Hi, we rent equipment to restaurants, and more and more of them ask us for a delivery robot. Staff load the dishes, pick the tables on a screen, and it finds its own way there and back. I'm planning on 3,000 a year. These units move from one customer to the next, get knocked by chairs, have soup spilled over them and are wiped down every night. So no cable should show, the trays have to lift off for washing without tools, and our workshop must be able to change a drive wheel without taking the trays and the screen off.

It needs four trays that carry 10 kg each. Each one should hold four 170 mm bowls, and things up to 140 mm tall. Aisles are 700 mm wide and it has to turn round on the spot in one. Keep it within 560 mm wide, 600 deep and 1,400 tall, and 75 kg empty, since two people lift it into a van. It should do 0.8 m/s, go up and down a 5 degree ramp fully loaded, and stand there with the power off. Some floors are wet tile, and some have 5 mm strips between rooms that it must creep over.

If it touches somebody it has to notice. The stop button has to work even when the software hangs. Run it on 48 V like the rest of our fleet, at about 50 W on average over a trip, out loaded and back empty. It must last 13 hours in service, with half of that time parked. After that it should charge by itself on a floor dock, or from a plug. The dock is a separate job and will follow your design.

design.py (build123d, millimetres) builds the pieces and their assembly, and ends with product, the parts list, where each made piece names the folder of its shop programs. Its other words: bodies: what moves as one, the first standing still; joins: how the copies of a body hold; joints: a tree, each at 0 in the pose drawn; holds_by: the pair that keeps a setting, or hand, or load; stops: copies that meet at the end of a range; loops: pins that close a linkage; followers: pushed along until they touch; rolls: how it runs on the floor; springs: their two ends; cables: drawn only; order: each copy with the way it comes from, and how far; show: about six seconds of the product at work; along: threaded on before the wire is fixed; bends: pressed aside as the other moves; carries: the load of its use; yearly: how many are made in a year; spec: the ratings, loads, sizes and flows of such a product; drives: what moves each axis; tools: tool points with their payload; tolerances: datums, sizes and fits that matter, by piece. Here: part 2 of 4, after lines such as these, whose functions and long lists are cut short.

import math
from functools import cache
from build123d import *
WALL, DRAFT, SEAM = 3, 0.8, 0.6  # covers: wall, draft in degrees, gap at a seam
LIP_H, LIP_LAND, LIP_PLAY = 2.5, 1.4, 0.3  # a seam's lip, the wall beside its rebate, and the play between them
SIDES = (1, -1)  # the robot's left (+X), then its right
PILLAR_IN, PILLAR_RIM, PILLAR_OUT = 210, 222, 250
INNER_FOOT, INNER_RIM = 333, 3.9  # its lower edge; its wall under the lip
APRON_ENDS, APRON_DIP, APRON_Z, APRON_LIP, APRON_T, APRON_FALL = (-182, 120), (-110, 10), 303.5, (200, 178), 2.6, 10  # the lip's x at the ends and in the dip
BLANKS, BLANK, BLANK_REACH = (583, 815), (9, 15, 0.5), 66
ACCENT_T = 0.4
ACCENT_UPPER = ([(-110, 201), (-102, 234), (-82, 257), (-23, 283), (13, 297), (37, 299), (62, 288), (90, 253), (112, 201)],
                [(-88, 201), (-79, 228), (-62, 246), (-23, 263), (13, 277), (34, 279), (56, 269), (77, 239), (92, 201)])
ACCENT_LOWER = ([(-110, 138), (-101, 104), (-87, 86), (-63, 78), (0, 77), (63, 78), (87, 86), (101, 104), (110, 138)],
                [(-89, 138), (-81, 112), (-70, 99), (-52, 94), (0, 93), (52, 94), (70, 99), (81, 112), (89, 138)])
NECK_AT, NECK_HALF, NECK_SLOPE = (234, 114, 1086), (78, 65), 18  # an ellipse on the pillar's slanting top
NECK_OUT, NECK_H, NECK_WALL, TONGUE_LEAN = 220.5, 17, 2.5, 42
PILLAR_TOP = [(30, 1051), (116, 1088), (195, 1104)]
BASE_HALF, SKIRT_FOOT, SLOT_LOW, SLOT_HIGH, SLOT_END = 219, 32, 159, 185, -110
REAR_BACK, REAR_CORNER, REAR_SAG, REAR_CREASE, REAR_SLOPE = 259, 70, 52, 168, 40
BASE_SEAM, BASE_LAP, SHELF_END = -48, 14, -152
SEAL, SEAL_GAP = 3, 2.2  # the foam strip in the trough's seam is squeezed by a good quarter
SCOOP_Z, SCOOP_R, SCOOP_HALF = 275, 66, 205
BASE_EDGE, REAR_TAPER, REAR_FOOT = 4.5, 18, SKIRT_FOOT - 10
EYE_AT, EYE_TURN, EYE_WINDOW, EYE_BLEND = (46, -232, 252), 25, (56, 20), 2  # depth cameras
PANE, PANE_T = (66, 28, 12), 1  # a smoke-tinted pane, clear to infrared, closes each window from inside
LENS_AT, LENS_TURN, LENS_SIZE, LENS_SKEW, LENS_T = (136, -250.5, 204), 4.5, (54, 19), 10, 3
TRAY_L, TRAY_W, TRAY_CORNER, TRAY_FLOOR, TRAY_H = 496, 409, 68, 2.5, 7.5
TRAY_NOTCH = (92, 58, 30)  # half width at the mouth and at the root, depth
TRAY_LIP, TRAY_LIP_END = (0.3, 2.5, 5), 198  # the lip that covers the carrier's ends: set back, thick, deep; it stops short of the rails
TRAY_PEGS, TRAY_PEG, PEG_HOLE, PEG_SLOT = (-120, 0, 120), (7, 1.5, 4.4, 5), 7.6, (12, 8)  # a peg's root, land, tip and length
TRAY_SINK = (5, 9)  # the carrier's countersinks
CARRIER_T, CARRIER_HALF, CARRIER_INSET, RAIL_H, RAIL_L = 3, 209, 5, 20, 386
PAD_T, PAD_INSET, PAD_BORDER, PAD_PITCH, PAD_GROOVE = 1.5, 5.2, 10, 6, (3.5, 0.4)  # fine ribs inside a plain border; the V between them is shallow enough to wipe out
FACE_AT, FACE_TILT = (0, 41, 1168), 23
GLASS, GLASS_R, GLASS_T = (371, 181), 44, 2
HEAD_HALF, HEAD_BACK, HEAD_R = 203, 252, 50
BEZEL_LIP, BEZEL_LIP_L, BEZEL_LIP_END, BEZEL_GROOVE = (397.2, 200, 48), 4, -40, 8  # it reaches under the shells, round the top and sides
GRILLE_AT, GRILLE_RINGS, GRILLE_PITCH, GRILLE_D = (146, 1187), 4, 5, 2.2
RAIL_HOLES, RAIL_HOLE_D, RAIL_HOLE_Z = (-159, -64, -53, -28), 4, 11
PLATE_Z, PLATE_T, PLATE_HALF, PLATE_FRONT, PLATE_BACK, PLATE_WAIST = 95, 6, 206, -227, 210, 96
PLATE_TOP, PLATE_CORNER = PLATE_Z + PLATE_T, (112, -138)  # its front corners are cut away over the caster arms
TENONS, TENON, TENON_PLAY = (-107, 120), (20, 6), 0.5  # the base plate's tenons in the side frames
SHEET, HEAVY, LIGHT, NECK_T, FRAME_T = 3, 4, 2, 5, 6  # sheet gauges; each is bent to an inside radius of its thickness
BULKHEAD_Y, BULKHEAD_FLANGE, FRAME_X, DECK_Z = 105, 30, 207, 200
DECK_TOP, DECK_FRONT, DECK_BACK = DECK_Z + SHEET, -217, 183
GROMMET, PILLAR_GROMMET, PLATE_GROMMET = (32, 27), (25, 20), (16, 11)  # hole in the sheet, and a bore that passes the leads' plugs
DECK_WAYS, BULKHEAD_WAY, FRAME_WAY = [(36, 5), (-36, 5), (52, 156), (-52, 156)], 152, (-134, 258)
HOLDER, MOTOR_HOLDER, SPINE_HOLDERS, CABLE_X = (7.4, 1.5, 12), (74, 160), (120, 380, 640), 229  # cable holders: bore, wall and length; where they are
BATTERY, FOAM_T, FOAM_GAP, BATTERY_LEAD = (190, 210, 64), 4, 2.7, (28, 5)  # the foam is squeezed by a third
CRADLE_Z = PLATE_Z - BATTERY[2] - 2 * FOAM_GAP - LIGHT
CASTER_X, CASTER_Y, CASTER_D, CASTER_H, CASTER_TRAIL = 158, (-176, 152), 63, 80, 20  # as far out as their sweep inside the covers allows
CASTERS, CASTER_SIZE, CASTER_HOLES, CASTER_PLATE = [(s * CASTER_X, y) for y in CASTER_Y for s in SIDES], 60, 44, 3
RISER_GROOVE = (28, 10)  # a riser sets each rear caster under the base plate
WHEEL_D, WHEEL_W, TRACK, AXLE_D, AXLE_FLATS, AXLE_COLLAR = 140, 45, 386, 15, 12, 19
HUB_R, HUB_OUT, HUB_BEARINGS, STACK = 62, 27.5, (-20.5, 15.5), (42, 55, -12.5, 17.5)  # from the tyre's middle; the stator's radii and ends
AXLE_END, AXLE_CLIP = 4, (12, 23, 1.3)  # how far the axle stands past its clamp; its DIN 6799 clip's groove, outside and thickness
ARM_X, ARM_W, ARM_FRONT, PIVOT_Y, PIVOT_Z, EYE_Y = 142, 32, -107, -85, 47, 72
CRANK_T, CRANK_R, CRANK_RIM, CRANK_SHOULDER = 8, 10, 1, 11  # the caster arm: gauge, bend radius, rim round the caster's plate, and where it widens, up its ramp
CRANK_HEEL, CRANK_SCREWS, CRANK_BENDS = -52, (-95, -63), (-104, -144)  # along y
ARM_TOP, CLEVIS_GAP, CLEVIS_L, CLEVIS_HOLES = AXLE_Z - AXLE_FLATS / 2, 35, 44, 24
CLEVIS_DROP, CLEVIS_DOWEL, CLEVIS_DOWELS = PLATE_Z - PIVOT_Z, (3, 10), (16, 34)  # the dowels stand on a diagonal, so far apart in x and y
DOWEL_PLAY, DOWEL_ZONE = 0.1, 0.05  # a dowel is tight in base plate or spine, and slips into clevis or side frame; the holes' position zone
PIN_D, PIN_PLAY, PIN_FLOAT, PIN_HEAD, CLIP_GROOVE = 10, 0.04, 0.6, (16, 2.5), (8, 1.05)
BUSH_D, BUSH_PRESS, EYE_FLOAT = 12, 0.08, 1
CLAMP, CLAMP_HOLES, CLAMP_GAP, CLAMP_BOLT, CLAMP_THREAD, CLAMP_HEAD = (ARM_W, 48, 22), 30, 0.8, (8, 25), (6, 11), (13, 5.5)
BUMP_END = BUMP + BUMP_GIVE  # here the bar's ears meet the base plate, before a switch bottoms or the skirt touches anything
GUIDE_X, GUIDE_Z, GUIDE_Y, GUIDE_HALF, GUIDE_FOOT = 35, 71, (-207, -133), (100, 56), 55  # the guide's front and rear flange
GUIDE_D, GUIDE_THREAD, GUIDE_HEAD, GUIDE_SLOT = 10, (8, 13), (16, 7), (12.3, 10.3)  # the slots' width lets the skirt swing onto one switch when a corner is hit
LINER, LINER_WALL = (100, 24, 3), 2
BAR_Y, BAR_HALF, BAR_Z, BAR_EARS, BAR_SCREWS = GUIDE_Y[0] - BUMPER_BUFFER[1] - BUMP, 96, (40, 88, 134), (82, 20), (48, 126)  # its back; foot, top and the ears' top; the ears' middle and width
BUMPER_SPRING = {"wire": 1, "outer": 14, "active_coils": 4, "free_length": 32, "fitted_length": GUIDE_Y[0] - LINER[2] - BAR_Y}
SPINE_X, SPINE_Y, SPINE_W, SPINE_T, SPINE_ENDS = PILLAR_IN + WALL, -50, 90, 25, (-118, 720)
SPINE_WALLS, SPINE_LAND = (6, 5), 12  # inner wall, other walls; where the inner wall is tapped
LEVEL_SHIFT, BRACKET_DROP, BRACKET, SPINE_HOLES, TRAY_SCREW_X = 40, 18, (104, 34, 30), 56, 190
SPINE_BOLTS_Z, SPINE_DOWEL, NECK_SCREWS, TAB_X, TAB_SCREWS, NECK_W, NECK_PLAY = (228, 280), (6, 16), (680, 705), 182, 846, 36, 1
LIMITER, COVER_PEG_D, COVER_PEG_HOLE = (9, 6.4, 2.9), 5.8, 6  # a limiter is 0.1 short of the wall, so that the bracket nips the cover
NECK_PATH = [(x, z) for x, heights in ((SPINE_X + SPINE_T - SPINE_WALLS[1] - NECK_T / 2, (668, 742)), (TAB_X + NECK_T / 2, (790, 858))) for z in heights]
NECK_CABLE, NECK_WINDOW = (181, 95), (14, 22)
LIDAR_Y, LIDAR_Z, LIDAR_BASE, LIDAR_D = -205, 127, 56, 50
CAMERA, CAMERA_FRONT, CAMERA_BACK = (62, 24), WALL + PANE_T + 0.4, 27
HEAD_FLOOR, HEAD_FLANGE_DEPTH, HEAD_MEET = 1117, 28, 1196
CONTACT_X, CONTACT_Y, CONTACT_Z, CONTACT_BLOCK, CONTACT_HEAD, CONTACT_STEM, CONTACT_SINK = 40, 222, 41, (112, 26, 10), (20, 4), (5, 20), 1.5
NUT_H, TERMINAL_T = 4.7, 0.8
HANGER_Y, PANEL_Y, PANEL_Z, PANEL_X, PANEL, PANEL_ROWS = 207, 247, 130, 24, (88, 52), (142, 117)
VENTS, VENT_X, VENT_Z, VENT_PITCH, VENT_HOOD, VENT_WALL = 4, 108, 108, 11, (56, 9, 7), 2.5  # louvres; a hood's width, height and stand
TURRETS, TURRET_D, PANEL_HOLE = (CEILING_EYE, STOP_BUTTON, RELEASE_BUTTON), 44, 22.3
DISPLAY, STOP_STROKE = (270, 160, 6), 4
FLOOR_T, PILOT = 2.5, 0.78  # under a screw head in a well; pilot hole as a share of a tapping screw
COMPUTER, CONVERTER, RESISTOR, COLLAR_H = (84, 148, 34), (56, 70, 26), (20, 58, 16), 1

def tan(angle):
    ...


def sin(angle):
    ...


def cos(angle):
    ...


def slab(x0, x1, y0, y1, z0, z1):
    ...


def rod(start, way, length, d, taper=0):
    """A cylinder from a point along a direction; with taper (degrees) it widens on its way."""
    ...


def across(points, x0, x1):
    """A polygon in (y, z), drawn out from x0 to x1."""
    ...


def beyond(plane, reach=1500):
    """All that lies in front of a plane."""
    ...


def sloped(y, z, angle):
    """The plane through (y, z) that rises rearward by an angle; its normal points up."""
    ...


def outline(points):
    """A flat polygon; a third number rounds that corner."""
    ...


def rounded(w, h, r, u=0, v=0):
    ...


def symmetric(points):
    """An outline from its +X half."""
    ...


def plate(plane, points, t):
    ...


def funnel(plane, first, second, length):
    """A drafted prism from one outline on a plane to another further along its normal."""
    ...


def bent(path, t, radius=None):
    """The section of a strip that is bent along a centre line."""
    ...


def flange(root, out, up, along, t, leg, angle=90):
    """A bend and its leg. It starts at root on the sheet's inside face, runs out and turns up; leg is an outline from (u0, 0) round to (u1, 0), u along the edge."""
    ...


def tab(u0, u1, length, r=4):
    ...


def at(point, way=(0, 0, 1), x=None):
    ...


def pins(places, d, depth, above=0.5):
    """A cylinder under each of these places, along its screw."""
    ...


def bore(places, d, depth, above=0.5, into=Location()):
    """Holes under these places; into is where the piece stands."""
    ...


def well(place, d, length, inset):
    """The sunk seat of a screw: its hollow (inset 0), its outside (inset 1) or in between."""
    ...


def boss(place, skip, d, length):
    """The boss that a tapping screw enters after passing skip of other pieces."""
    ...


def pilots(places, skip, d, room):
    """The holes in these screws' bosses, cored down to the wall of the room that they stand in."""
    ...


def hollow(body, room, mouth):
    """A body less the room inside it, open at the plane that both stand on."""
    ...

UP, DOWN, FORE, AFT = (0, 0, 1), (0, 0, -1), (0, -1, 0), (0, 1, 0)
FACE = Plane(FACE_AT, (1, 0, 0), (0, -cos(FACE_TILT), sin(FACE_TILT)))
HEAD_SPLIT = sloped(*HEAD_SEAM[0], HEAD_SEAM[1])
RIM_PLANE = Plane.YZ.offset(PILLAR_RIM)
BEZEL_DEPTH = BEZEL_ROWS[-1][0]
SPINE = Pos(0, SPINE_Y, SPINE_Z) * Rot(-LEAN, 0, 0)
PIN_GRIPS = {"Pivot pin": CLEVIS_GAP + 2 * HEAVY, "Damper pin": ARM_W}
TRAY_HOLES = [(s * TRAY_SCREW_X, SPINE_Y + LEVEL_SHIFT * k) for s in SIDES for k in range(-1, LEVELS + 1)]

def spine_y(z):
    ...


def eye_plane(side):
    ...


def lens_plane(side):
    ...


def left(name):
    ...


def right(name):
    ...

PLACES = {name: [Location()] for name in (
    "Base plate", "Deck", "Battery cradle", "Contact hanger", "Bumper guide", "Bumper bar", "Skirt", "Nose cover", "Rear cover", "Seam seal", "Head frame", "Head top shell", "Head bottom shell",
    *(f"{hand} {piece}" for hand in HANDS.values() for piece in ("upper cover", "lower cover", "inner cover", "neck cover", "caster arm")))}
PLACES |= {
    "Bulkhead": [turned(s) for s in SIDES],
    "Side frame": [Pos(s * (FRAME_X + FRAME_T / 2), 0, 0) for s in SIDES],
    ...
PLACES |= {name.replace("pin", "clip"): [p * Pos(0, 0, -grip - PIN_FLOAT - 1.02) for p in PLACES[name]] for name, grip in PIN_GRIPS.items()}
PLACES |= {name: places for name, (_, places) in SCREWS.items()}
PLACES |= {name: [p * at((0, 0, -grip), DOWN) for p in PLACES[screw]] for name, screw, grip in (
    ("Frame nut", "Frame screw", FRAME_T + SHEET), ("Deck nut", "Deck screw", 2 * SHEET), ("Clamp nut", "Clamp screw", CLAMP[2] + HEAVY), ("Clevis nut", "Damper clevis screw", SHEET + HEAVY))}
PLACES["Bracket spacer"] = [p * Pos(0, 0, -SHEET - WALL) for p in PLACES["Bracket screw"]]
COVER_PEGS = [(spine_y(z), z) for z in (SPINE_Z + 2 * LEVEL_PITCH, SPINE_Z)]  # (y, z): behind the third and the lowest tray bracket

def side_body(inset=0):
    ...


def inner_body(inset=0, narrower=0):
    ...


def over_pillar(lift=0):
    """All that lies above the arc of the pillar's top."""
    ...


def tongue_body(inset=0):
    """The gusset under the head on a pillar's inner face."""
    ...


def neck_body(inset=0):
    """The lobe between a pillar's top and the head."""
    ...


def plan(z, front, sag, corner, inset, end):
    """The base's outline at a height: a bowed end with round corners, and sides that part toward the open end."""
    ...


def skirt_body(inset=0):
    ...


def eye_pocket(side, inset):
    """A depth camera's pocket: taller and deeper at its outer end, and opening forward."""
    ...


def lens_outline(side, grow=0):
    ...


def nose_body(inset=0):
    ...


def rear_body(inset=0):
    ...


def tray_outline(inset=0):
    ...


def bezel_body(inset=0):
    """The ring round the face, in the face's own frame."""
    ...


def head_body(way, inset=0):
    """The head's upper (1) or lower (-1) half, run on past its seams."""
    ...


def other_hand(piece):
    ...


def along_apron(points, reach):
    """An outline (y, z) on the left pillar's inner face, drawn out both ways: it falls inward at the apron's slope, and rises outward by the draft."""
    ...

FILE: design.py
def inner_foot(lift=0):
    """What is cut from the foot of an inner cover."""
    (front, rear), top, low = APRON_ENDS, INNER_FOOT + SEAM + lift, APRON_Z + lift
    return along_apron([(-300, 0), (300, 0), (300, top), (rear, top), (APRON_DIP[1], low), (APRON_DIP[0], low), (front, top), (-300, top)], 110)


def inner_apron():
    (front, rear), (end, middle), root = APRON_ENDS, APRON_LIP, PILLAR_IN + APRON_T
    lip = [(root, front + 1), (root, rear - 1), (end, rear - 3, 4), (middle, APRON_DIP[1], 20), (middle, APRON_DIP[0], 20), (end, front + 3, 4)]
    return inner_foot(APRON_T) & plate(Plane.XY.offset(SCOOP_Z), lip, 100)


def inner_room():
    return inner_body(WALL, INNER_RIM - WALL)


def inner_lip():
    """It stands on the rim and enters the white upper cover."""
    band = side_body(LIP_LAND + LIP_PLAY) & across([(-230, INNER_FOOT), (230, INNER_FOOT + 140), (230, 1200), (-230, 1200)], PILLAR_RIM, PILLAR_RIM + LIP_H)
    return band - inner_room() - tongue_body(WALL)


def inner_pegs():
    """They enter the spine: a round one places the cover, a flat one clocks it and lets it grow."""
    (y, z), flat, l = *COVER_PEGS, PILLAR_RIM + LIP_H - SPINE_X
    return [rod((SPINE_X, y, z), (1, 0, 0), l, COVER_PEG_D, -0.6), funnel(Plane.YZ.offset(SPINE_X), rounded(COVER_PEG_D, 1.8, 0.7, *flat), rounded(COVER_PEG_D - 0.2, 1.6, 0.6, *flat), SPINE_WALLS[0])]


def inner_blanks():
    w, h, depth = BLANK
    return [plate(Plane.YZ.offset(PILLAR_IN), rounded(w, h, w / 2 - 0.2, spine_y(z) + k * BLANK_REACH, z), depth) for z in BLANKS for k in SIDES]


@cache
def make_left_inner_cover():
    with BuildPart() as part:
        add(hollow(inner_body(), inner_room(), RIM_PLANE.reverse()))
        add([tongue_body() - over_pillar() - inner_body(WALL / 2), inner_apron()])
        add([inner_foot(), tongue_body(WALL), *inner_blanks()], mode=Mode.SUBTRACT)
        add([inner_lip(), *inner_pegs(), *(well(p, 6.6, 11, 1) for p in left("Cover screw"))])
        add([well(p, 6.6, 12, 0) for p in left("Cover screw")], mode=Mode.SUBTRACT)
        bore(left("Cover screw"), 3.4, 4)
        bore(left("Bracket screw"), LIMITER[0], 8)  # the spacers are pressed in, and take the screws' force
    return part.part


def make_right_inner_cover():
    return other_hand(make_left_inner_cover())


def under_neck(shift=0):
    return slab(100, 300, PILLAR_TOP[0][0] + 1, PILLAR_TOP[-1][0] - 1, 950, 1200) - over_pillar(shift)


def neck_ways():
    """The slot that locates a neck cover on its bracket, and the window that passes the cable with its plug."""
    plane = Plane.XY.offset(NECK_AT[2] - 10)
    return [plate(plane, rounded(NECK_T + 0.5, NECK_W + 6, 0.2, TAB_X + NECK_T / 2, spine_y(NECK_AT[2] + NECK_H + 5)), 50), plate(plane, rounded(*NECK_WINDOW, 4, *NECK_CABLE), 50)]


@cache
def make_left_neck_cover():
    with BuildPart() as part:
        add(neck_body())
        add([neck_body(NECK_WALL), under_neck()], mode=Mode.SUBTRACT)
        add(neck_ways(), mode=Mode.SUBTRACT)
    return part.part


def make_right_neck_cover():
    return other_hand(make_left_neck_cover())


def skirt_trim(shift=0):
    """What is cut from the skirt's rear and foot, and the notch that it slides round the lidar by."""
    end, foot = SHELF_END - shift, SKIRT_FOOT + shift
    edge = across([(end, 400), (end, 110), (end - 9, 98), (end - 9, 68), (-116 - shift, 44), (-116 - shift, foot + 150 * tan(DRAFT)),
                   (-400, foot - 134 * tan(DRAFT)), (-400, -100), (100, -100), (100, 400)], -400, 400)
    r = LIDAR_D / 2 + 3 + shift
    return edge + plate(Plane.XY.offset(SLOT_LOW - 8), [(-r - 3, -100), (-r, LIDAR_Y - r - BUMP_END, r - 1), (r, LIDAR_Y - r - BUMP_END, r - 1), (r + 3, -100)], 60)


def skirt_room():
    """With the bosses, and the upright ribs between them, that stand on the bumper bar."""
    ribs = []
    for x, top in ((BAR_EARS[0], BAR_SCREWS[1]), (0, BAR_Z[1]), (-BAR_EARS[0], BAR_SCREWS[1])):
        h, z = top - BAR_SCREWS[0], (top + BAR_SCREWS[0]) / 2
        ribs.append(funnel(Plane.XZ.offset(HEAVY - BAR_Y), rounded(1.6, h, 0, x, z), rounded(2.4, h + 0.8, 0, x, z), 40))
    return skirt_body(WALL) - [boss(p, HEAVY, 4.2, 40) for p in PLACES["Skirt screw"]] - ribs


def skirt_pilots():
    return pilots(PLACES["Skirt screw"], HEAVY, 4.2, skirt_body(WALL))


def make_skirt():
    with BuildPart() as part:
        add(skirt_body())
        add(skirt_room(), mode=Mode.SUBTRACT)
        add(skirt_trim(), mode=Mode.SUBTRACT)
        add(skirt_pilots(), mode=Mode.SUBTRACT)
    return part.part


def base_edge(way):
    """Where the nose (1) or the rear cover (-1) ends."""
    return BASE_SEAM + (BASE_LAP if way > 0 else SEAL_GAP - LIP_PLAY)


def apron_notches(way):
    """The trough's walls end just under the aprons, and fall on toward the seam by the draft."""
    end, dip, low = APRON_ENDS[way < 0], APRON_DIP[way < 0], APRON_Z - SEAM
    notch = along_apron([(2 * end - dip, 2 * INNER_FOOT - low), (dip, low), (dip + way * 200, low - 200 * tan(DRAFT)), (dip + way * 200, 420), (2 * end - dip, 420)][::way], 40)
    return [notch, notch.mirror(Plane.YZ)]


def base_trim(way, shift=0):
    """What is cut from the nose (1) or rear cover (-1): beyond its edge, above the horns, and under the aprons."""
    seam, top = base_edge(way) - way * shift, INNER_FOOT - shift
    ends = across([(seam, -100), (seam + way * 200, -100), (seam + way * 200, 450), (seam - way * 400, 450), (seam - way * 400, top + 260 * tan(DRAFT)), (seam, top - 140 * tan(DRAFT))], -400, 400)
    return ends + apron_notches(way)


def side_windows(points):
    """The base covers have no side walls behind the white covers."""
    return [across(points, s * (SCOOP_HALF + 6.5), s * 400) for s in SIDES]


def nose_trim(shift=0):
    windows = side_windows([(-184 - shift, 450), (-185 - shift, 285), (-172 - shift, 215), (-172 - shift, SLOT_HIGH + 5), (100, SLOT_HIGH + 3), (100, 450)])
    return base_trim(1, shift) + windows + slab(-400, 400, SHELF_END - shift, 100, 100, SLOT_HIGH + 20)


def lens_seat(side, inset):
    plane = lens_plane(side).offset(-inset)
    return Solid.make_loft([(plane * lens_outline(side, 0.25 + inset)).outer_wire(), (plane * lens_outline(side, 0.6 + inset)).outer_wire().moved(Location((0, -14, 0)))], ruled=True)


@cache
def nose_form(inset):
    with BuildPart() as part:
        add(nose_body(inset))
        add([eye_pocket(s, inset) for s in SIDES], mode=Mode.SUBTRACT)
        if not inset:
            face = max((f for f in part.faces() if f.inner_wires()), key=lambda f: f.area)
            fillet([e for rim in face.inner_wires() for e in rim.edges()], EYE_BLEND)
        add([lens_seat(s, inset) for s in SIDES], mode=Mode.SUBTRACT)
    return part.part


def nose_room():  # with bosses
    return nose_form(WALL) - [boss(p, SHEET, 4.2, 45) for p in PLACES["Nose screw"]]


def nose_pilots():
    return pilots(PLACES["Nose screw"], SHEET, 4.2, nose_body(WALL))


def eye_windows():
    return [Solid.extrude(eye_plane(s).offset(0.5) * outline(rounded(*EYE_WINDOW, EYE_WINDOW[1] / 2 - 1)), (0, 6, 0)) for s in SIDES]


def make_nose_cover():
    with BuildPart() as part:
        add(nose_form(0))
        add(nose_room(), mode=Mode.SUBTRACT)
        add(nose_trim(), mode=Mode.SUBTRACT)
        add(nose_pilots() + eye_windows(), mode=Mode.SUBTRACT)
    return part.part


def make_camera_pane():
    with BuildPart() as part:
        with BuildSketch():
            RectangleRounded(*PANE)
        extrude(amount=PANE_T)
    return part.part


def rear_trim(shift=0):
    foot = SKIRT_FOOT + shift
    windows = side_windows([(110 + shift, 450), (112 + shift, 325), (146 + shift, 280), (164 + shift, 240), (164 + shift, -100), (-200, -100), (-200, 450)])
    return base_trim(-1, shift) + windows + across([(-200, -100), (400, -100), (400, foot - 160 * tan(DRAFT)), (-200, foot + 440 * tan(DRAFT))], -400, 400)


def louvres(wall):
    """The hoods over the vents, or less a wall the air's way under them. They open downward, so that what runs down the cover drips past."""
    (w, h, stand), hoods = VENT_HOOD, []
    for foot in (VENT_Z + k * VENT_PITCH for k in range(VENTS)):
        rows = [(z, REAR_BACK - REAR_TAPER * (SLOT_LOW - z) / (SLOT_LOW - REAR_FOOT) + stand * (1 - (z - foot) / h) - wall * math.hypot(h, stand) / h) for z in (foot - 3, foot + h + 3)]
        ramp = Solid.make_loft([plan(z, back, REAR_SAG, REAR_CORNER, 0, 0).outer_wire() for z, back in rows], ruled=True)
        for s in SIDES:
            near, far = (rounded(w - 2 * wall + 2 * by, h + 0.2 * wall + 2 * by, 0, s * VENT_X, foot + h / 2) for by in (0.6, -0.3))
            hoods.append(ramp & funnel(Plane.XZ.offset(-215), near, far, -50))
    return hoods


def rear_form(inset):
    w, h = (size + 2 * inset for size in PANEL)
    panel = funnel(Plane((0, PANEL_Y - inset, PANEL_Z), (1, 0, 0), AFT), rounded(w, h, 8 + inset), rounded(w + 6, h + 6, 11 + inset), 20)
    return rear_body(inset) - panel + ([] if inset else louvres(0))


def rear_room():
    return rear_form(WALL) - [well(p, 9, 60, 1) for p in PLACES["Rear screw"]]


def rear_holes():
    screws = [well(p, 9, 60, 0) for p in PLACES["Rear screw"]] + pins(PLACES["Rear screw"], 3.4, 4)
    switch = plate(Plane(PLACES["Power switch"][0]).offset(-4), rounded(19.1, 12.8, 0), 5)  # a 19 x 13 rocker switch
    return [*screws, switch, *pins(PLACES["Charge socket"] + PLACES["Dock receiver"], 8.2, 4)]


def make_rear_cover():
    with BuildPart() as part:
        add(rear_form(0))
        add(rear_room(), mode=Mode.SUBTRACT)
        add(rear_trim(), mode=Mode.SUBTRACT)
        add(rear_holes() + louvres(VENT_WALL), mode=Mode.SUBTRACT)
    return part.part


@cache
def tray_body(inset=0):
    with BuildPart() as part:
        add(Solid.extrude(tray_outline(inset).moved(Location((0, 0, inset))), (0, 0, TRAY_H)))
        fillet(part.edges().group_by(Axis.Z)[0], 5 - inset)
        if not inset:
            fillet(part.edges().group_by(Axis.Z)[-1], 1.8)
    return part.part


def tray_lips():
    """Along its front and rear, and round the corners."""
    back, t, depth = TRAY_LIP
    with BuildPart() as part:
        for inset, taper, mode in ((back, 1, Mode.ADD), (back + t, -1, Mode.SUBTRACT)):
            extrude(tray_outline(inset).moved(Location((0, 0, depth - 1))), 2 * depth - 1, dir=DOWN, taper=taper, mode=mode)
        add(across([(-TRAY_LIP_END, depth), (-TRAY_LIP_END - 4, -depth - 1), (TRAY_LIP_END + 4, -depth - 1), (TRAY_LIP_END, depth)], -TRAY_W, TRAY_W), mode=Mode.SUBTRACT)
    return part.solids()


def tray_pegs():
    root, land, tip, length = TRAY_PEG
    peg = turned_part([(0, 0), (root / 2, 0), (root / 2 - land * tan(1), -land), (tip / 2, -length), (0, -length)])
    return [peg.moved(Location((x, 0, 0))) for x in TRAY_PEGS]


def make_tray():
    with BuildPart() as part:
        add([tray_body(), *tray_lips(), *tray_pegs()])
        add(tray_body(TRAY_FLOOR), mode=Mode.SUBTRACT)
    return part.part


def make_tray_pad():
    w, depth = PAD_GROOVE
    with BuildPart() as grooves:
        with BuildSketch(Plane.XZ):
            with GridLocations(PAD_PITCH, 0, int((TRAY_W - 2 * PAD_INSET - 2 * PAD_BORDER) / PAD_PITCH), 1):
                Polygon((0, PAD_T - depth), (w / 2, PAD_T), (-w / 2, PAD_T), align=None)
        extrude(amount=TRAY_L / 2, both=True)
        extrude(tray_outline(PAD_INSET + PAD_BORDER), 2 * PAD_T, dir=UP, mode=Mode.INTERSECT)
    with BuildPart() as part:
        extrude(tray_outline(PAD_INSET), PAD_T, dir=UP)
        add(grooves.part, mode=Mode.SUBTRACT)
    return part.part


def make_front_lens():
    with BuildPart() as part:
        with BuildSketch(Plane.XY.offset(-LENS_T / 2)):
            add(lens_outline(1))
        extrude(amount=LENS_T)
    return part.part


def accent(rows):
    with BuildPart() as part:
        with BuildSketch(Plane.YZ.offset(-ACCENT_T / 2)):
            with BuildLine():
                outer, inner = Spline(rows[0]), Spline(rows[1])
                Line(outer @ 0, inner @ 0)
                Line(outer @ 1, inner @ 1)
            make_face()
        extrude(amount=ACCENT_T, dir=(1, 0, 0))
    return part.part


def make_upper_accent():
    return accent(ACCENT_UPPER)


def make_lower_accent():
    return accent(ACCENT_LOWER)


def bezel_room(inset):
    return bezel_body(inset) - beyond(Plane.XY.offset(-GLASS_T - FLOOR_T * inset / WALL))


def bezel_bosses():
    return [boss(FACE.location.inverse() * p, SHEET, 4.2, HEAD_FLANGE_DEPTH - GLASS_T - 1) for p in PLACES["Bezel screw"]]


def bezel_pilots():
    return pilots([FACE.location.inverse() * p for p in PLACES["Bezel screw"]], SHEET, 4.2, bezel_room(WALL))


def bezel_windows():
    """The recess for the glass, and behind it the window for the display."""
    return [plate(Plane.XY.offset(-GLASS_T), rounded(GLASS[0] + 0.6, GLASS[1] + 0.6, GLASS_R + 0.3), 5),
            plate(Plane.XY.offset(-GLASS_T - FLOOR_T), rounded(DISPLAY[0] + 2, DISPLAY[1] + 2, 2), FLOOR_T)]


def bezel_ring(depth, grow, length, growth):
    """The lip's outline, grown, from a depth forward."""
    w, h, r = BEZEL_LIP
    return funnel(Plane.XY.offset(-depth), *(rounded(w + 2 * by, h + 2 * by, r + by) for by in (grow, grow + growth)), length)


def above_lip_end(draft):
    return beyond(Plane((0, BEZEL_LIP_END, -BEZEL_DEPTH), (1, 0, 0), (0, 1, tan(draft))))


def bezel_groove():  # between the wall and the lip
    return bezel_ring(BEZEL_DEPTH, 2.2, BEZEL_GROOVE, -0.9) & above_lip_end(-1)


def bezel_lip():
    tip, length = BEZEL_DEPTH + BEZEL_LIP_L, BEZEL_LIP_L + BEZEL_GROOVE + 6
    return (bezel_ring(tip, 0, length, 0.2) - bezel_ring(tip, -LIP_LAND, length, -0.2)) & above_lip_end(1)


def make_bezel():
    with BuildPart() as part:
        add(bezel_body())
        add([bezel_room(WALL), bezel_groove(), *bezel_windows()], mode=Mode.SUBTRACT)
        add([bezel_lip(), *bezel_bosses()])
        add(bezel_pilots(), mode=Mode.SUBTRACT)
    return part.part


def before_head(shift=0):
    return beyond(FACE.offset(-BEZEL_DEPTH - SEAM / 2 - shift))


def head_top_form(inset):
    """The upper half with its level seats, for the ceiling camera, the stop button and the brakes' release button."""
    return head_body(1, inset) + [rod((x, y, z - inset), DOWN, 30, TURRET_D - 2 * inset, 6) for x, y, z in TURRETS]


def grille(side):
    spots = [(0, 0)] + [(ring * GRILLE_PITCH, 60 * k / ring) for ring in range(1, GRILLE_RINGS + 1) for k in range(6 * ring)]
    return [rod((side * (HEAD_HALF - 10), GRILLE_AT[0] + r * cos(a), GRILLE_AT[1] + r * sin(a)), (side, 0, 0), 14, GRILLE_D) for r, a in spots]


def head_top_room():  # with bosses, and a rebate for the bottom shell's tongue
    return head_top_form(WALL) - [boss(p, FLOOR_T, 4.2, 60) for p in PLACES["Shell screw"]] + (head_body(1, LIP_LAND) - beyond(HEAD_SPLIT.offset(LIP_H + LIP_PLAY)))


def head_top_pilots():
    return pilots(PLACES["Shell screw"], FLOOR_T, 4.2, head_body(1, WALL))


def make_head_top_shell():
    with BuildPart() as part:
        add(head_top_form(0))
        add([head_top_room(), before_head()], mode=Mode.SUBTRACT)
        split(bisect_by=HEAD_SPLIT, keep=Keep.TOP)
        add(head_top_pilots() + grille(1) + grille(-1), mode=Mode.SUBTRACT)
        bore([Pos(seat) for seat in TURRETS], PANEL_HOLE, WALL + 1)  # 22 mm panel holes
    return part.part


def neck_windows(shift=0):
    window = neck_body(-0.6 - shift)
    return [window, window.mirror(Plane.YZ)]


def head_wells(inset):
    return [well(p, 10, 130, inset) for p in PLACES["Shell screw"]]


def head_bottom_room():  # with bosses
    return head_body(-1, WALL) - [boss(p, SHEET, 4.2, 60) for p in PLACES["Floor screw"]] - head_wells(1)


def head_tongue():
    return (head_body(1, LIP_LAND + LIP_PLAY) & beyond(HEAD_SPLIT)) - [beyond(HEAD_SPLIT.offset(LIP_H)), head_body(-1, WALL), before_head()]


def head_bottom_pilots():
    return pilots(PLACES["Floor screw"], SHEET, 4.2, head_body(-1, WALL))


def make_head_bottom_shell():
    with BuildPart() as part:
        add(head_body(-1))
        add([head_bottom_room(), before_head(), *neck_windows()], mode=Mode.SUBTRACT)
        split(bisect_by=HEAD_SPLIT, keep=Keep.BOTTOM)
        add([head_tongue(), *(post & beyond(HEAD_SPLIT) for post in head_wells(1))])
        add(head_wells(0) + head_bottom_pilots(), mode=Mode.SUBTRACT)
        bore(PLACES["Shell screw"], 4.8, 4)
    return part.part


# Frame, suspension and brackets. A hole of its screw's own size is tapped.
def make_base_plate():
    ear, stop, (x, y) = BAR_EARS[0] - BAR_EARS[1] / 2 - 4, BAR_Y + BUMP_END, PLATE_CORNER
    with BuildPart() as part:
        with BuildSketch(Plane.XY.offset(PLATE_Z)):
            add(outline(symmetric([(ear, PLATE_FRONT, 3), (ear, stop, 3), (x, stop, 8), (x, y, 10),
                                   (PLATE_HALF, y, 5), (PLATE_HALF, -80, 5), (164, -80, 5), (164, -52, 3), (160, -29, 5), (PLATE_WAIST, -29, 10),
                                   (PLATE_WAIST, 80, 10), (PLATE_HALF, 80, 5), (PLATE_HALF, PLATE_BACK, 60)])))
            with Locations([(s * PLATE_HALF, y) for s in SIDES for y in TENONS]):
                RectangleRounded(2 * TENON[1], TENON[0], 1.5)
            with Locations(BATTERY_LEAD):
                Circle(11, mode=Mode.SUBTRACT)
        extrude(amount=PLATE_T, dir=UP)
        for names, d in ((("Riser screw", "Bulkhead screw", "Clevis screw", "Guide screw"), 6), (("Cradle screw", "Hanger screw"), 5), (("Stand screw",), 4)):
            bore([p for name in names for p in PLACES[name]], d, 30)
        bore(PLACES["Bump stop"], 6, 1, above=8)
        bore(PLACES["Clevis dowel"], CLEVIS_DOWEL[0], 1, above=8)  # reamed H7
        bore(PLACES["Plate grommet"], PLATE_GROMMET[0], 4, above=4)
    return part.part


def make_bulkhead():  # front and rear are one piece
    half, low, high, inner = FRAME_X - 2 * SHEET, PLATE_TOP + 2 * SHEET, DECK_Z - 2 * SHEET, BULKHEAD_Y + SHEET
    with BuildPart() as part:
        with BuildSketch(Plane.XZ.offset(-inner)):
            with Locations((0, (low + high) / 2)):
                Rectangle(2 * half, high - low)
            with Locations((0, BULKHEAD_WAY)):
                Circle(GROMMET[0] / 2, mode=Mode.SUBTRACT)
        extrude(amount=SHEET)
        leg = BULKHEAD_FLANGE - 2 * SHEET
        tips = sorted(x + k * CASTER_HOLES / 2 for x, y in CASTERS if y > 0 for k in SIDES)
        notches = [(x + u, leg - v, r) for x in tips for u, v, r in ((-5, 0, 0), (-5, 9, 2), (5, 9, 2), (5, 0, 0))]  # over the riser screws' tips
        foot = tab(7 - half, half - 7, leg)
        add(flange((0, inner, low), DOWN, AFT, (1, 0, 0), SHEET, foot[:2] + notches + foot[2:]))
        add(flange((0, BULKHEAD_Y, high), UP, FORE, (1, 0, 0), SHEET, tab(7 - half, half - 7, leg)))
        for s in SIDES:
            add(flange((s * half, inner, 0), (s, 0, 0), AFT, UP, SHEET, tab(low + 5, high - 5, leg)))
        for name, d in (("Bulkhead screw", 6.6), ("Deck screw", 6.4), ("Frame screw", 8.7), ("Computer screw", 3), ("Converter screw", 3), ("Resistor screw", 3)):
            bore([p for p in PLACES[name] if p.position.Y > 0], d, 10)
        bore([p for p in PLACES["Cradle screw"] if p.position.Y > 0], 6.6, 12)
    return part.part


def make_deck():
    with BuildPart() as part:
        with BuildSketch(Plane.XY.offset(DECK_Z)):
            add(outline(symmetric([(170, DECK_FRONT, 6), (PLATE_HALF, -170, 15), (PLATE_HALF, 135, 15), (135, DECK_BACK, 8)])))
            with Locations(*DECK_WAYS):
                Circle(GROMMET[0] / 2, mode=Mode.SUBTRACT)
        extrude(amount=SHEET, dir=UP)
        for s in SIDES:
            add(flange((s * 130, DECK_FRONT, DECK_TOP), FORE, UP, (1, 0, 0), SHEET, tab(-30, 30, 30)))
        add(flange((0, DECK_BACK, DECK_TOP), AFT, UP, (1, 0, 0), SHEET, tab(-100, 100, 22)))
        for name, d in (("Deck screw", 5.5), ("Damper clevis screw", 6.6), ("Camera foot screw", 3), ("Nose screw", 4.8)):
            bore(PLACES[name], d, 7)
        bore(left("Rear screw"), 3, 7)
        bore(PLACES["Standoff"], 4.2, 1, above=4)
    return part.part


def make_side_frame():
    with BuildPart() as part:
        with BuildSketch(Plane.YZ.offset(-FRAME_T / 2)):
            add(outline([(-144, 72, 8), (-80, 72, 5), (-80, 162, 72), (80, 162, 72), (80, 88, 5), (161, 88, 15), (161, 150, 20), (122, 260, 15), (10, 300, 20), (-150, 300, 20),
                         (-184, 310, 6), (-184, 286, 10), (-152, 232, 20), (-135, 205, 20), (-135, 102, 10), (-144, 92, 8)]))
            with Locations(FRAME_WAY):
                Circle(PILLAR_GROMMET[0] / 2, mode=Mode.SUBTRACT)
            with Locations([(y, PLATE_Z + PLATE_T / 2) for y in TENONS]):
                RectangleRounded(TENON[0] + TENON_PLAY, PLATE_T + TENON_PLAY, 0.5, mode=Mode.SUBTRACT)
        extrude(amount=FRAME_T, dir=(1, 0, 0))
        for name, d in (("Frame screw", 6.6), ("Spine bolt", 9), ("Side screw", 3), ("Hidden screw", 4.8)):
            bore(left(name), d, 10, into=PLACES["Side frame"][0])
        bore(left("Spine dowel"), SPINE_DOWEL[0] + DOWEL_PLAY, 1, above=SPINE_DOWEL[1] + 1, into=PLACES["Side frame"][0])  # reamed H7
    return part.part

def make_battery_cradle():
    half, y, floor, top = BATTERY[0] / 2 - 1, BATTERY[1] / 2 + 1 + LIGHT / 2, CRADLE_Z + LIGHT / 2, PLATE_Z - LIGHT / 2
    with BuildPart() as part:
        with BuildSketch(Plane.YZ):
            add(bent([(-y - 25, top), (-y, top), (-y, floor), (y, floor), (y, top), (y + 25, top)], LIGHT))
        extrude(amount=half, both=True)
        for s in SIDES:
            add(flange((s * half, 0, CRADLE_Z + LIGHT), (s, 0, 0), UP, AFT, LIGHT, tab(-85, 85, 18)))
        bore(PLACES["Cradle screw"], 5.5, 3)
    return part.part


def make_battery_pad():
    with BuildPart() as part:
        with BuildSketch():
            RectangleRounded(BATTERY[0] - 8, BATTERY[1] - 8, 10)
            with Locations(BATTERY_LEAD):
                Circle(11, mode=Mode.SUBTRACT)
        extrude(amount=FOAM_T)
    return part.part


def channel(half, top, drop, y0, y1):
    """An upturned U of the heavy gauge, along Y."""
    x, z = half - HEAVY / 2, top - HEAVY / 2
    return Solid.extrude(Plane.XZ.offset(-y0) * bent([(-x, top - drop), (-x, z), (x, z), (x, top - drop)], HEAVY), (0, y1 - y0, 0))


def make_swing_arm():
    foot, fork = PIVOT_Z - 15, ARM_TOP - 2 * HEAVY
    with BuildPart() as part:
        add(channel(ARM_W / 2, ARM_TOP, 40, ARM_FRONT - 5, EYE_Y + 20))
        side = [(ARM_FRONT, foot, 10), (EYE_Y + 13, foot, 10), (EYE_Y + 13, fork, 4), (30, fork), (30, ARM_TOP + 5), (ARM_FRONT, ARM_TOP + 5)]
        add(plate(Plane.YZ.offset(-ARM_W), side, 2 * ARM_W), mode=Mode.INTERSECT)
        for y, d in ((PIVOT_Y, BUSH_D), (EYE_Y, PIN_D)):  # reamed H7 in line
            bore([at((ARM_W, y, PIVOT_Z), (1, 0, 0))], d, 2 * ARM_W)
        bore(left("Clamp screw"), CLAMP_BOLT[0], CLAMP[2] + HEAVY + 1, into=PLACES["Swing arm"][0])  # reamed H7
        bore(left("Arm screw"), 8.5, HEAVY + 1, into=PLACES["Swing arm"][0])
    return part.part


@cache
def make_left_caster_arm():
    """The rocker's front half: its heel is screwed onto the swing arm, and it is cranked up over the front caster."""
    low, high, reach, (knee, crest) = ARM_TOP + CRANK_T / 2, CASTER_H + CRANK_T / 2, CASTER_SIZE / 2 + CRANK_RIM, CRANK_BENDS
    inner, outer, wide, tip = ARM_X - ARM_W / 2, ARM_X + ARM_W / 2, CASTER_X + reach, CASTER_Y[0] - reach
    with BuildPart() as part:
        with BuildSketch(Plane.YZ.offset(inner - 5)):
            add(bent([(tip - 5, high), (crest, high), (knee, low), (CRANK_HEEL + 5, low)], CRANK_T, CRANK_R))
        extrude(amount=wide - inner + 10, dir=(1, 0, 0))
        shape = [(inner, tip, 8), (wide, tip, 12), (wide, knee), (outer, knee), (outer, CRANK_HEEL, 4), (inner, CRANK_HEEL, 4)]
        add(plate(Plane.XY.offset(ARM_TOP - 5), shape, 40), mode=Mode.INTERSECT)
        ramp = sloped(knee, low, -math.degrees(math.atan2(high - low, knee - crest)))
        add(plate(ramp.offset(-CRANK_T), [(outer, 10), (outer, -CRANK_SHOULDER, 4), (wide, -CRANK_SHOULDER), (wide, 10)], 2 * CRANK_T), mode=Mode.SUBTRACT)
        bore(left("Arm screw"), 8, HEAVY + CRANK_T + 1)
        bore(left("Caster screw"), 6, CASTER_PLATE + CRANK_T + 1)
    return part.part


def make_right_caster_arm():
    return other_hand(make_left_caster_arm())


def riser_section():
    """In (x, z). The groove passes the tip of a bulkhead screw."""
    half, h, (w, depth) = CASTER_SIZE / 2, PLATE_Z - CASTER_H, RISER_GROOVE
    return symmetric([(half, 0, 1), (half, h, 1), (w / 2, h, 1), (w / 2, h - depth, 3)])


def make_caster_riser():
    with BuildPart() as part:
        with BuildSketch(Plane.XZ):
            add(outline(riser_section()))
        extrude(amount=CASTER_SIZE / 2, both=True)
        bore(left("Riser screw"), 6.6, 25, into=PLACES["Caster riser"][0])
    return part.part


def make_clevis():
    with BuildPart() as part:
        add(channel(CLEVIS_GAP / 2 + HEAVY, 0, CLEVIS_DROP + 20, -CLEVIS_L / 2, CLEVIS_L / 2))
        side = [(-CLEVIS_L / 2, 5), (-CLEVIS_L / 2, -30), (-13, -CLEVIS_DROP - 13, 10), (13, -CLEVIS_DROP - 13, 10), (CLEVIS_L / 2, -30), (CLEVIS_L / 2, 5)]
        add(plate(Plane.YZ.offset(-40), side, 80), mode=Mode.INTERSECT)
        bore([at((40, 0, -CLEVIS_DROP), (1, 0, 0))], PIN_D, 80)  # reamed H7 in line
        bore([Pos(0, k * CLEVIS_HOLES / 2, 0) for k in SIDES], 6.6, HEAVY + 1)
        bore(left("Clevis dowel"), CLEVIS_DOWEL[0] + DOWEL_PLAY, 1, above=CLEVIS_DOWEL[1] + 1, into=PLACES["Clevis"][0])  # reamed H7
    return part.part


def clamp_section():
    """In (y, z). Its 90 degree V squares the axle and presses the axle's flat onto the arm."""
    half, slot, foot = CLAMP[1] / 2, AXLE_D / 2 + 0.5, CLAMP_GAP - CLAMP[2]
    apex = AXLE_FLATS / 2 - CLAMP[2] + AXLE_D / 2 / sin(45)
    return symmetric([(3.5, apex - 3.5, 1), (slot, apex - slot, 1), (slot, foot, 1), (half, foot, 1), (half, 0, 2)])


def make_axle_clamp():
    with BuildPart() as part:
        with BuildSketch(Plane.YZ):
            add(outline(clamp_section()))
        extrude(amount=CLAMP[0] / 2, both=True)
        bore(left("Clamp screw"), CLAMP_BOLT[0], CLAMP[2], into=PLACES["Axle clamp"][0])  # reamed H7 for the fitted screws
    return part.part


def pin_profile(grip):
    """(radius, z) of a headed pin with a groove for a DIN 6799 clip."""
    r, groove, end = (PIN_D - PIN_PLAY) / 2, -grip - PIN_FLOAT, -grip - 4.5
    return [(0, PIN_HEAD[1]), (PIN_HEAD[0] / 2 - 0.5, PIN_HEAD[1]), (PIN_HEAD[0] / 2, PIN_HEAD[1] - 0.5), (PIN_HEAD[0] / 2, 0), (r, 0), (r, groove), (CLIP_GROOVE[0] / 2, groove),
            (CLIP_GROOVE[0] / 2, groove - CLIP_GROOVE[1]), (r, groove - CLIP_GROOVE[1]), (r, end + 0.8), (r - 0.8, end), (0, end)]


def turned_part(profile):
    with BuildPart() as part:
        with BuildSketch(Plane.XZ):
            add(outline(profile))
        revolve(axis=Axis.Z)
    return part.part


def make_pivot_pin():
    return turned_part(pin_profile(PIN_GRIPS["Pivot pin"]))


def make_damper_pin():
    return turned_part(pin_profile(PIN_GRIPS["Damper pin"]))


def contact_profile():
    (d, h), (m, l) = CONTACT_HEAD, CONTACT_STEM
    return [(0, h), (d / 2 - 1.5, h), (d / 2, h - 1.5), (d / 2, 0), (m / 2, 0), (m / 2, 0.6 - l), (m / 2 - 0.6, -l), (0, -l)]


def make_charging_contact():
    return turned_part(contact_profile())


def make_contact_block():
    w, l, h = CONTACT_BLOCK
    with BuildPart() as part:
        Box(w, l, h, align=(Align.CENTER, Align.CENTER, Align.MAX))
        add([rod((s * CONTACT_X, 0, -h), UP, CONTACT_SINK, CONTACT_HEAD[0] + 0.4) for s in SIDES], mode=Mode.SUBTRACT)
        bore([Pos(s * CONTACT_X, 0, 0) for s in SIDES], 5.5, h)
        bore(PLACES["Block screw"], 4, SHEET + h, into=PLACES["Contact block"][0])
    return part.part


def make_contact_hanger():
    low, high = CONTACT_Z + 2 * SHEET, PLATE_Z - 2 * SHEET
    with BuildPart() as part:
        with BuildSketch(Plane.XZ.offset(-HANGER_Y)):
            add(outline(symmetric([(26, low), (58, low + 11, 5), (58, high)])))
        extrude(amount=SHEET, dir=FORE)
        add(flange((0, HANGER_Y - SHEET, high), UP, FORE, (1, 0, 0), SHEET, tab(-58, 58, 25)))
        add(flange((0, HANGER_Y, low), DOWN, AFT, (1, 0, 0), SHEET, tab(-26, 26, 22)))
        bore(PLACES["Hanger screw"], 5.5, 4)
        bore(PLACES["Block screw"], 4.5, 4)
        bore(right("Rear screw"), 3, 7)
    return part.part


def guide_slots(wall):
    """The two slots that the guide bolts slide in, grown by a wall."""
    w, h = (size + 2 * wall for size in GUIDE_SLOT)
    return [rounded(w, h, h / 2 - 0.15, s * GUIDE_X) for s in SIDES]


def make_bumper_guide():
    front, rear, root = GUIDE_Y[0] + 2 * HEAVY, GUIDE_Y[1] - 2 * HEAVY, PLATE_Z - HEAVY
    wide, narrow = GUIDE_HALF
    with BuildPart() as part:
        with BuildSketch(Plane.XY.offset(root)):
            add(outline(symmetric([(wide, front), (wide, front + 14, 8), (narrow, rear - 10, 8), (narrow, rear)])))
        extrude(amount=HEAVY, dir=UP)
        for y, way, half in ((front, FORE, wide), (rear, AFT, narrow)):
            add(flange((0, y, root), way, DOWN, (1, 0, 0), HEAVY, tab(-half, half, root - HEAVY - GUIDE_FOOT, 6)))
        add([plate(Plane(place).offset(-HEAVY), slot, HEAVY) for place in PLACES["Guide liner"] for slot in guide_slots(LINER_WALL + 0.15)], mode=Mode.SUBTRACT)
        for name, d in (("Guide screw", 6.6), ("Liner screw", 3), ("Bumper switch", 8.2)):
            bore(PLACES[name], d, 8)
        bore(PLACES["Bumper buffer"], 6, 1, above=HEAVY + 1)
    return part.part


def liner_body():
    with BuildPart() as part:
        with BuildSketch():
            RectangleRounded(*LINER[:2], 4)
        extrude(amount=LINER[2])
        add([funnel(Plane.XY.offset(-HEAVY), tip, root, HEAVY) for tip, root in zip(guide_slots(LINER_WALL - 0.1), guide_slots(LINER_WALL))])
    return part.part


def liner_holes():
    return [funnel(Plane.XY.offset(-HEAVY), narrow, wide, HEAVY + LINER[2]) for narrow, wide in zip(guide_slots(0), guide_slots(0.08))] + [rod((0, 0, 0), UP, LINER[2], 3.4)]


def make_guide_liner():
    with BuildPart() as part:
        add(liner_body())
        add(liner_holes(), mode=Mode.SUBTRACT)
    return part.part


def make_bumper_bar():  # its ears reach up past the base plate's edge, which is their stop
    (foot, top, tip), (x, w) = BAR_Z, BAR_EARS
    with BuildPart() as part:
        with BuildSketch(Plane.XZ.offset(-BAR_Y)):
            add(outline(symmetric([(BAR_HALF, foot, 6), (BAR_HALF, top - 8, 6), (x + w / 2, top, 6), (x + w / 2, tip, 6), (x - w / 2, tip, 6), (x - w / 2, top, 4)])))
        extrude(amount=HEAVY, dir=FORE)
        bore(PLACES["Bumper spring"], GUIDE_THREAD[0] + 0.2, HEAVY + 1)
        bore(PLACES["Skirt screw"], 4.8, HEAVY + 1)
    return part.part


def make_bumper_spring():
    return tube(BUMPER_SPRING["outer"], BUMPER_SPRING["outer"] - 2 * BUMPER_SPRING["wire"], 0, BUMPER_SPRING["fitted_length"])


def make_lidar_stand():
    low, high = PLATE_TOP + SHEET / 2, LIDAR_Z - SHEET / 2
    with BuildPart() as part:
        with BuildSketch(Plane.XZ):
            add(bent([(-59, low), (-35, low), (-35, high), (35, high), (35, low), (59, low)], SHEET))
        extrude(amount=20, both=True)
        for name, d in (("Lidar screw", 3.4), ("Stand screw", 4.5)):
            bore(PLACES[name], d, 4, into=PLACES["Lidar stand"][0])
    return part.part


def make_camera_bracket():
    foot = DECK_TOP - EYE_AT[2] + 2 * SHEET
    with BuildPart() as part:
        with BuildSketch(Plane.XY.offset(-CAMERA_BACK)):
            add(outline([(-20, foot), (20, foot), (20, 10, 4), (-20, 10, 4)]))
        extrude(amount=SHEET, dir=DOWN)
        add(flange((0, foot, -CAMERA_BACK - SHEET), FORE, DOWN, (1, 0, 0), SHEET, tab(-20, 20, 21)))
        for name, d in (("Camera screw", 3.4), ("Camera foot screw", 3.4)):
            bore(left(name), d, 4, into=PLACES["Camera bracket"][0])
    return part.part


def spine_section(side):
    """The outline and the hollow of a spine, in (x, y)."""
    web, land, back = SPINE_X + SPINE_WALLS[0], SPINE_X + SPINE_LAND, SPINE_X + SPINE_T - SPINE_WALLS[1]
    half = [(web, 12), (land, 18), (land, SPINE_W / 2 - SPINE_WALLS[1]), (back, SPINE_W / 2 - SPINE_WALLS[1])]
    return rounded(SPINE_T, SPINE_W, 2, side * (SPINE_X + SPINE_T / 2)), [(side * x, k * y, 0.5 if x == back else 2) for k in SIDES for x, y in half[::k]]


def spine(side):
    outer, hollow = spine_section(side)
    hand = left if side > 0 else right
    with BuildPart() as part:
        with BuildSketch(Plane.XY.offset(SPINE_ENDS[0])):
            add(outline(outer))
            add(outline(hollow), mode=Mode.SUBTRACT)
        extrude(amount=SPINE_ENDS[1] - SPINE_ENDS[0])
        for name, d, depth in (("Spine bolt", 8, 19), ("Bracket screw", 5, 19), ("Neck screw", 5.5, 7)):
            bore(hand(name), d, depth, into=SPINE)
        bore(hand("Spine dowel"), SPINE_DOWEL[0], 3, above=SPINE_DOWEL[1], into=SPINE)  # reamed H7
        bore([at((side * SPINE_X, *p), (-side, 0, 0)) for p in COVER_PEGS], COVER_PEG_HOLE, SPINE_WALLS[0] + 1, into=SPINE)
    return part.part


def make_left_spine():
    return spine(1)


def make_right_spine():
    return spine(-1)


def make_neck_bracket():  # its foot fills the spine's hollow, and its ears rest on the spine's end
    foot, ears, low, end = SPINE_W / 2 - SPINE_WALLS[1] - NECK_PLAY / 2, SPINE_W / 2 - 1, NECK_PATH[0][1], SPINE_ENDS[1]
    with BuildPart() as part:
        with BuildSketch(Plane.XZ):
            add(bent(NECK_PATH, NECK_T))
        extrude(amount=NECK_W / 2, both=True)
        with BuildSketch(Plane.YZ.offset(NECK_PATH[0][0])):
            add(outline(symmetric([(foot - 3, low), (foot, low + 6), (foot, end), (ears, end), (ears, end + 7, 3), (NECK_W / 2, end + 11)])))
        extrude(amount=NECK_T / 2, both=True)
        bore(left("Neck screw") + left("Tab screw"), 5, 11, into=SPINE)
    return part.part


def make_tray_bracket():
    l, w, h = BRACKET
    with BuildPart() as part:
        with BuildSketch():
            add(outline([(-2 * SHEET, -l / 2), (-2 * SHEET, l / 2), (-w, l / 2, 4), (-w, -l / 2, 4)]))
        extrude(amount=SHEET, dir=DOWN)
        add(flange((-2 * SHEET, 0, -SHEET), (1, 0, 0), DOWN, AFT, SHEET, tab(-l / 2, l / 2, h - 2 * SHEET)))
        collars = [Pos(TRAY_SCREW_X - PILLAR_IN, k * LEVEL_SHIFT, 0) for k in SIDES]
        add([rod(p.position, DOWN, SHEET + COLLAR_H, 4 + SHEET) for p in collars])
        bore(collars, 4, 5)
        bore([at((-SHEET, k * SPINE_HOLES / 2, -BRACKET_DROP), (-1, 0, 0)) for k in SIDES], 5.5, 4)
    return part.part


def make_tray_carrier():
    half, l, h, end = CARRIER_HALF - 2 * CARRIER_T, RAIL_L / 2, RAIL_H - 2 * CARRIER_T, TRAY_L / 2 - CARRIER_INSET
    with BuildPart() as part:
        with BuildSketch():
            add(outline(symmetric([(TRAY_NOTCH[1] + 2, TRAY_NOTCH[2] - end, 30), (TRAY_NOTCH[0] + 2, -end, 20), (half - 17, -end, 60), (half - 6, -l), (half, -l),
                                   (half, l), (half - 6, l), (half - 17, end, 60)])))  # it bears the tray out to its rim
            with Locations([(x, 0) for x in TRAY_PEGS if x]):
                SlotOverall(*PEG_SLOT, mode=Mode.SUBTRACT)
        extrude(amount=CARRIER_T, dir=UP)
        for s in SIDES:  # the side rails
            add(flange((s * half, 0, CARRIER_T), (s, 0, 0), UP, AFT, CARRIER_T, [(-l, 0), (-l, 2), (24 - l, h, 45), (l - 5, h, 8), (l, 3), (l, 0)]))
        bore([at((s * CARRIER_HALF, y, RAIL_HOLE_Z), (s, 0, 0)) for s in SIDES for y in RAIL_HOLES], RAIL_HOLE_D, 4)
        with Locations([(*p, CARRIER_T) for p in TRAY_HOLES]):  # each level takes four; the tray covers them all
            CounterSinkHole(TRAY_SINK[0] / 2, TRAY_SINK[1] / 2, CARRIER_T, 90)
        bore([Pos(0, 0, CARRIER_T)], PEG_HOLE, 4)
    return part.part


def make_head_frame():
    top, half = HEAD_FLOOR + SHEET, TAB_X - 2 * SHEET
    front = FACE_AT[1] + (HEAD_FLANGE_DEPTH + 2 * SHEET + (top + SHEET - FACE_AT[2]) * sin(FACE_TILT)) / cos(FACE_TILT)
    with BuildPart() as part:
        with BuildSketch(Plane.XY.offset(HEAD_FLOOR)):
            add(outline(symmetric([(166, front), (166, 108), (half, 108), (half, 182), (135, 212, 10)])))
        extrude(amount=SHEET, dir=UP)
        add(flange((0, front, top), FORE, UP, (1, 0, 0), SHEET, tab(-166, 166, 101, 8), 90 + FACE_TILT))
        for s in SIDES:
            add(flange((s * half, 0, top), (s, 0, 0), UP, AFT, SHEET, tab(108, 182, 80, 12)))
        add(plate(FACE.offset(-HEAD_FLANGE_DEPTH - SHEET - 1), rounded(250, 60, 10, v=18), SHEET + 2), mode=Mode.SUBTRACT)
        for name, d in (("Bezel screw", 4.8), ("Floor screw", 4.8), ("Tab screw", 5.5), ("Speaker screw", 3.4)):
            bore(PLACES[name], d, 4)
        bore([p * Pos(0, -11, 0) if p.position.X > 0 else p * Pos(0, 11, 0) for p in PLACES["Speaker"]], 7, 4)  # for the speakers' leads
        bore(PLACES["Standoff"], 4.2, 1, above=4)
        bore([Pos(p.position.X, p.position.Y, top) for p in PLACES["Shell screw"] if p.position.Y < 200], 20, 4)
    return part.part


# Bought parts, drawn to their outside sizes
def tube(outer, inner, z0, z1):
    return turned_part([(inner / 2, z0), (outer / 2, z0), (outer / 2, z1), (inner / 2, z1)])


def hexagon(flats, z0, z1):
    return plate(Plane.XY.offset(z0), [(flats / math.sqrt(3) * cos(a), flats / math.sqrt(3) * sin(a)) for a in range(0, 360, 60)], z1 - z0)


HEADS = {"ISO4762": {3: (5.5, 3, 2.5), 4: (7, 4, 3), 5: (8.5, 5, 4), 6: (10, 6, 5), 8: (13, 8, 6)}, "ISO7380": {4: (7.6, 2.2, 2.5), 5: (9.5, 2.75, 3), 6: (10.5, 3.3, 4), 8: (14, 4.4, 5)},
         "ISO10642": {4: (9, 0, 2.5)}, "ISO7045": {3: (5.6, 2.4, 0)}, "TAPPING": {2.9: (5.5, 2.4, 0), 4.2: (8, 3.5, 0)}}  # across, high, key


@cache
def make_screw(name):
    kind, size = name.split()
    d, length = map(float, size.lstrip("M").split("x"))
    across_head, high, key = HEADS[kind][d]
    r, tip = across_head / 2, (0.8 * d, 0.1 * d) if kind == "TAPPING" else (0.5, d / 2 - 0.5)
    crown = {"ISO4762": [(r, high - 0.4), (r - 0.4, high)], "ISO7380": [(r, 0.15 * high), (0.88 * r, 0.42 * high), (0.42 * r + 0.2, high)]}.get(kind, [(r, 0.5 * high), (0.62 * r, high)])
    head = [(d / 2, 0), (r, 0), *crown] if high else [(d / 2, d / 2 - r), (r, 0)]
    with BuildPart() as part:
        add(turned_part([(0, -length), (tip[1], -length), (d / 2, tip[0] - length), *head, (0, high)]))
        add([hexagon(key, 0.45 * high or -0.4 * d, high)] if key else [slab(-a, a, -b, b, high / 2, high) for a, b in ((0.5 * r, 0.35), (0.35, 0.5 * r))], mode=Mode.SUBTRACT)
    return part.part


def make_nut(d, flats, high):
    with BuildPart() as part:
        add(hexagon(flats, 0, high))
        bore([Pos(0, 0, high)], d, high)
    return part.part


def make_lock_nut():
    with BuildPart() as part:
        add(make_nut(6, 10, 5.2))
        add(turned_part([(3, 5.2), (4.7, 5.2), (4, 7), (3, 7)]))
    return part.part


def make_flange_nut():
    """Its flange is the hard washer: 67 mm2 of it bear round the reamed hole, 90 MPa at a preload of 6 kN."""
    with BuildPart() as part:
        add(make_lock_nut())
        add(turned_part([(3, 0), (7.1, 0), (7.1, 1.1), (4.9, 2), (3, 2)]))
    return part.part


def make_clinch_nut(d, shank, body, high):
    return turned_part([(d / 2, -0.9), (shank / 2, -0.9), (shank / 2, 0), (body / 2, 0), (body / 2, high), (d / 2, high)])


def make_ring_terminal():
    with BuildPart() as part:
        add(tube(10, 5.3, 0, TERMINAL_T))
        add([slab(4, 9, -2, 2, 0, TERMINAL_T), rod((8, 0, 2.2), (1, 0, 0), 9, 4.6)])
    return part.part


def make_cable_holder():
    """A C on an adhesive foot; the cable runs along Y."""
    d, wall, l = HOLDER
    with BuildPart() as part:
        add([slab(-7, 7, -l / 2, l / 2, 0, wall), rod((0, -l / 2, wall + d / 2), AFT, l, d + 2 * wall - 0.4)])
        add([rod((0, -l, wall + d / 2), AFT, 2 * l, d), slab(-2, 2, -l, l, wall + d / 2, 2 * d)], mode=Mode.SUBTRACT)
    return part.part


def make_clip(groove, outside, t):
    throat, mouth = 0.41 * groove, 0.23 * outside
    with BuildPart() as part:
        add(tube(outside, groove, 0, t))
        add(plate(Plane.XY, [(0, -throat), (outside / 2, -mouth), (outside / 2, mouth), (0, throat)], t), mode=Mode.SUBTRACT)
    return part.part


def make_pin_clip():
    return make_clip(CLIP_GROOVE[0], 16, 1)


def make_pivot_bush():
    return turned_part([(PIN_D / 2 + 0.01, 1), (9, 1), (9, 0), ((BUSH_D + BUSH_PRESS) / 2, 0), ((BUSH_D + BUSH_PRESS) / 2, -4.5), (BUSH_D / 2 - 0.2, -5), (PIN_D / 2 + 0.01, -5)])


def make_hub_stator():
    """The fixed axle with its two flats, its collar on one side of the clamp and its clip's groove on the other, its bore for the leads, and the wound stator; Z points outward.
    The stack is 110 x 30, so that 8.5 N m asks 15 kPa of the air gap."""
    face, seat = (ARM_X + k * CLAMP[0] / 2 - TRACK / 2 for k in (-1, 1))
    start, groove, root = face - AXLE_END, face - AXLE_CLIP[2] - 0.05, AXLE_CLIP[0] / 2 - 0.03
    (bore_r, gap_r, near, far), (inner, outer), r = STACK, HUB_BEARINGS, AXLE_D / 2
    with BuildPart() as part:
        add(turned_part([(3.75, start), (r - 0.5, start), (r, start + 0.5), (r, groove), (root, groove), (root, face), (r, face),
                         (r, seat), (AXLE_COLLAR / 2, seat), (AXLE_COLLAR / 2, seat + 10), (r, seat + 10), (r, inner + 9), (10, inner + 9), (10, -2), (bore_r, -2), (bore_r, near),
                         (gap_r, near), (gap_r, far), (bore_r, far), (bore_r, 2), (10, 2), (10, outer), (r, outer), (r, outer + 9), (0, outer + 9), (0, start + 3), (3.75, start + 3)]))
        add([slab(x, x + 5, -10, 10, start, seat) for x in (AXLE_FLATS / 2, -AXLE_FLATS / 2 - 5)], mode=Mode.SUBTRACT)
    return part.part


def make_hub_brake():
    """Magnet, springs and armature on the stator's web; they press the rotor's lid when the current is off."""
    return tube(2 * STACK[0] - 2, 46, 2, HUB_OUT - 6.3)


def make_hub_driver():
    return tube(2 * STACK[0] - 2, 24, -10, -2)


def make_hub_rotor():
    near, far, (inner, outer), gap = -WHEEL_W / 2, HUB_OUT, HUB_BEARINGS, STACK[1] + 0.6
    return turned_part([(8, near), (22, near), (26, near + 2), (HUB_R - 6, near + 2), (HUB_R - 4, near + 1), (HUB_R, near + 1), (HUB_R, far - 4), (HUB_R - 4, far - 2), (26, far - 2), (22, far), (0, far),
                        (0, outer + 10), (13, outer + 10), (13, outer + 9), (16, outer + 9), (16, outer), (20, outer), (22, far - 6), (gap, far - 6), (gap, near + 6), (22, near + 6),
                        (20, inner + 9), (16, inner + 9), (16, inner), (13, inner), (13, inner - 0.5), (8, inner - 0.5)])
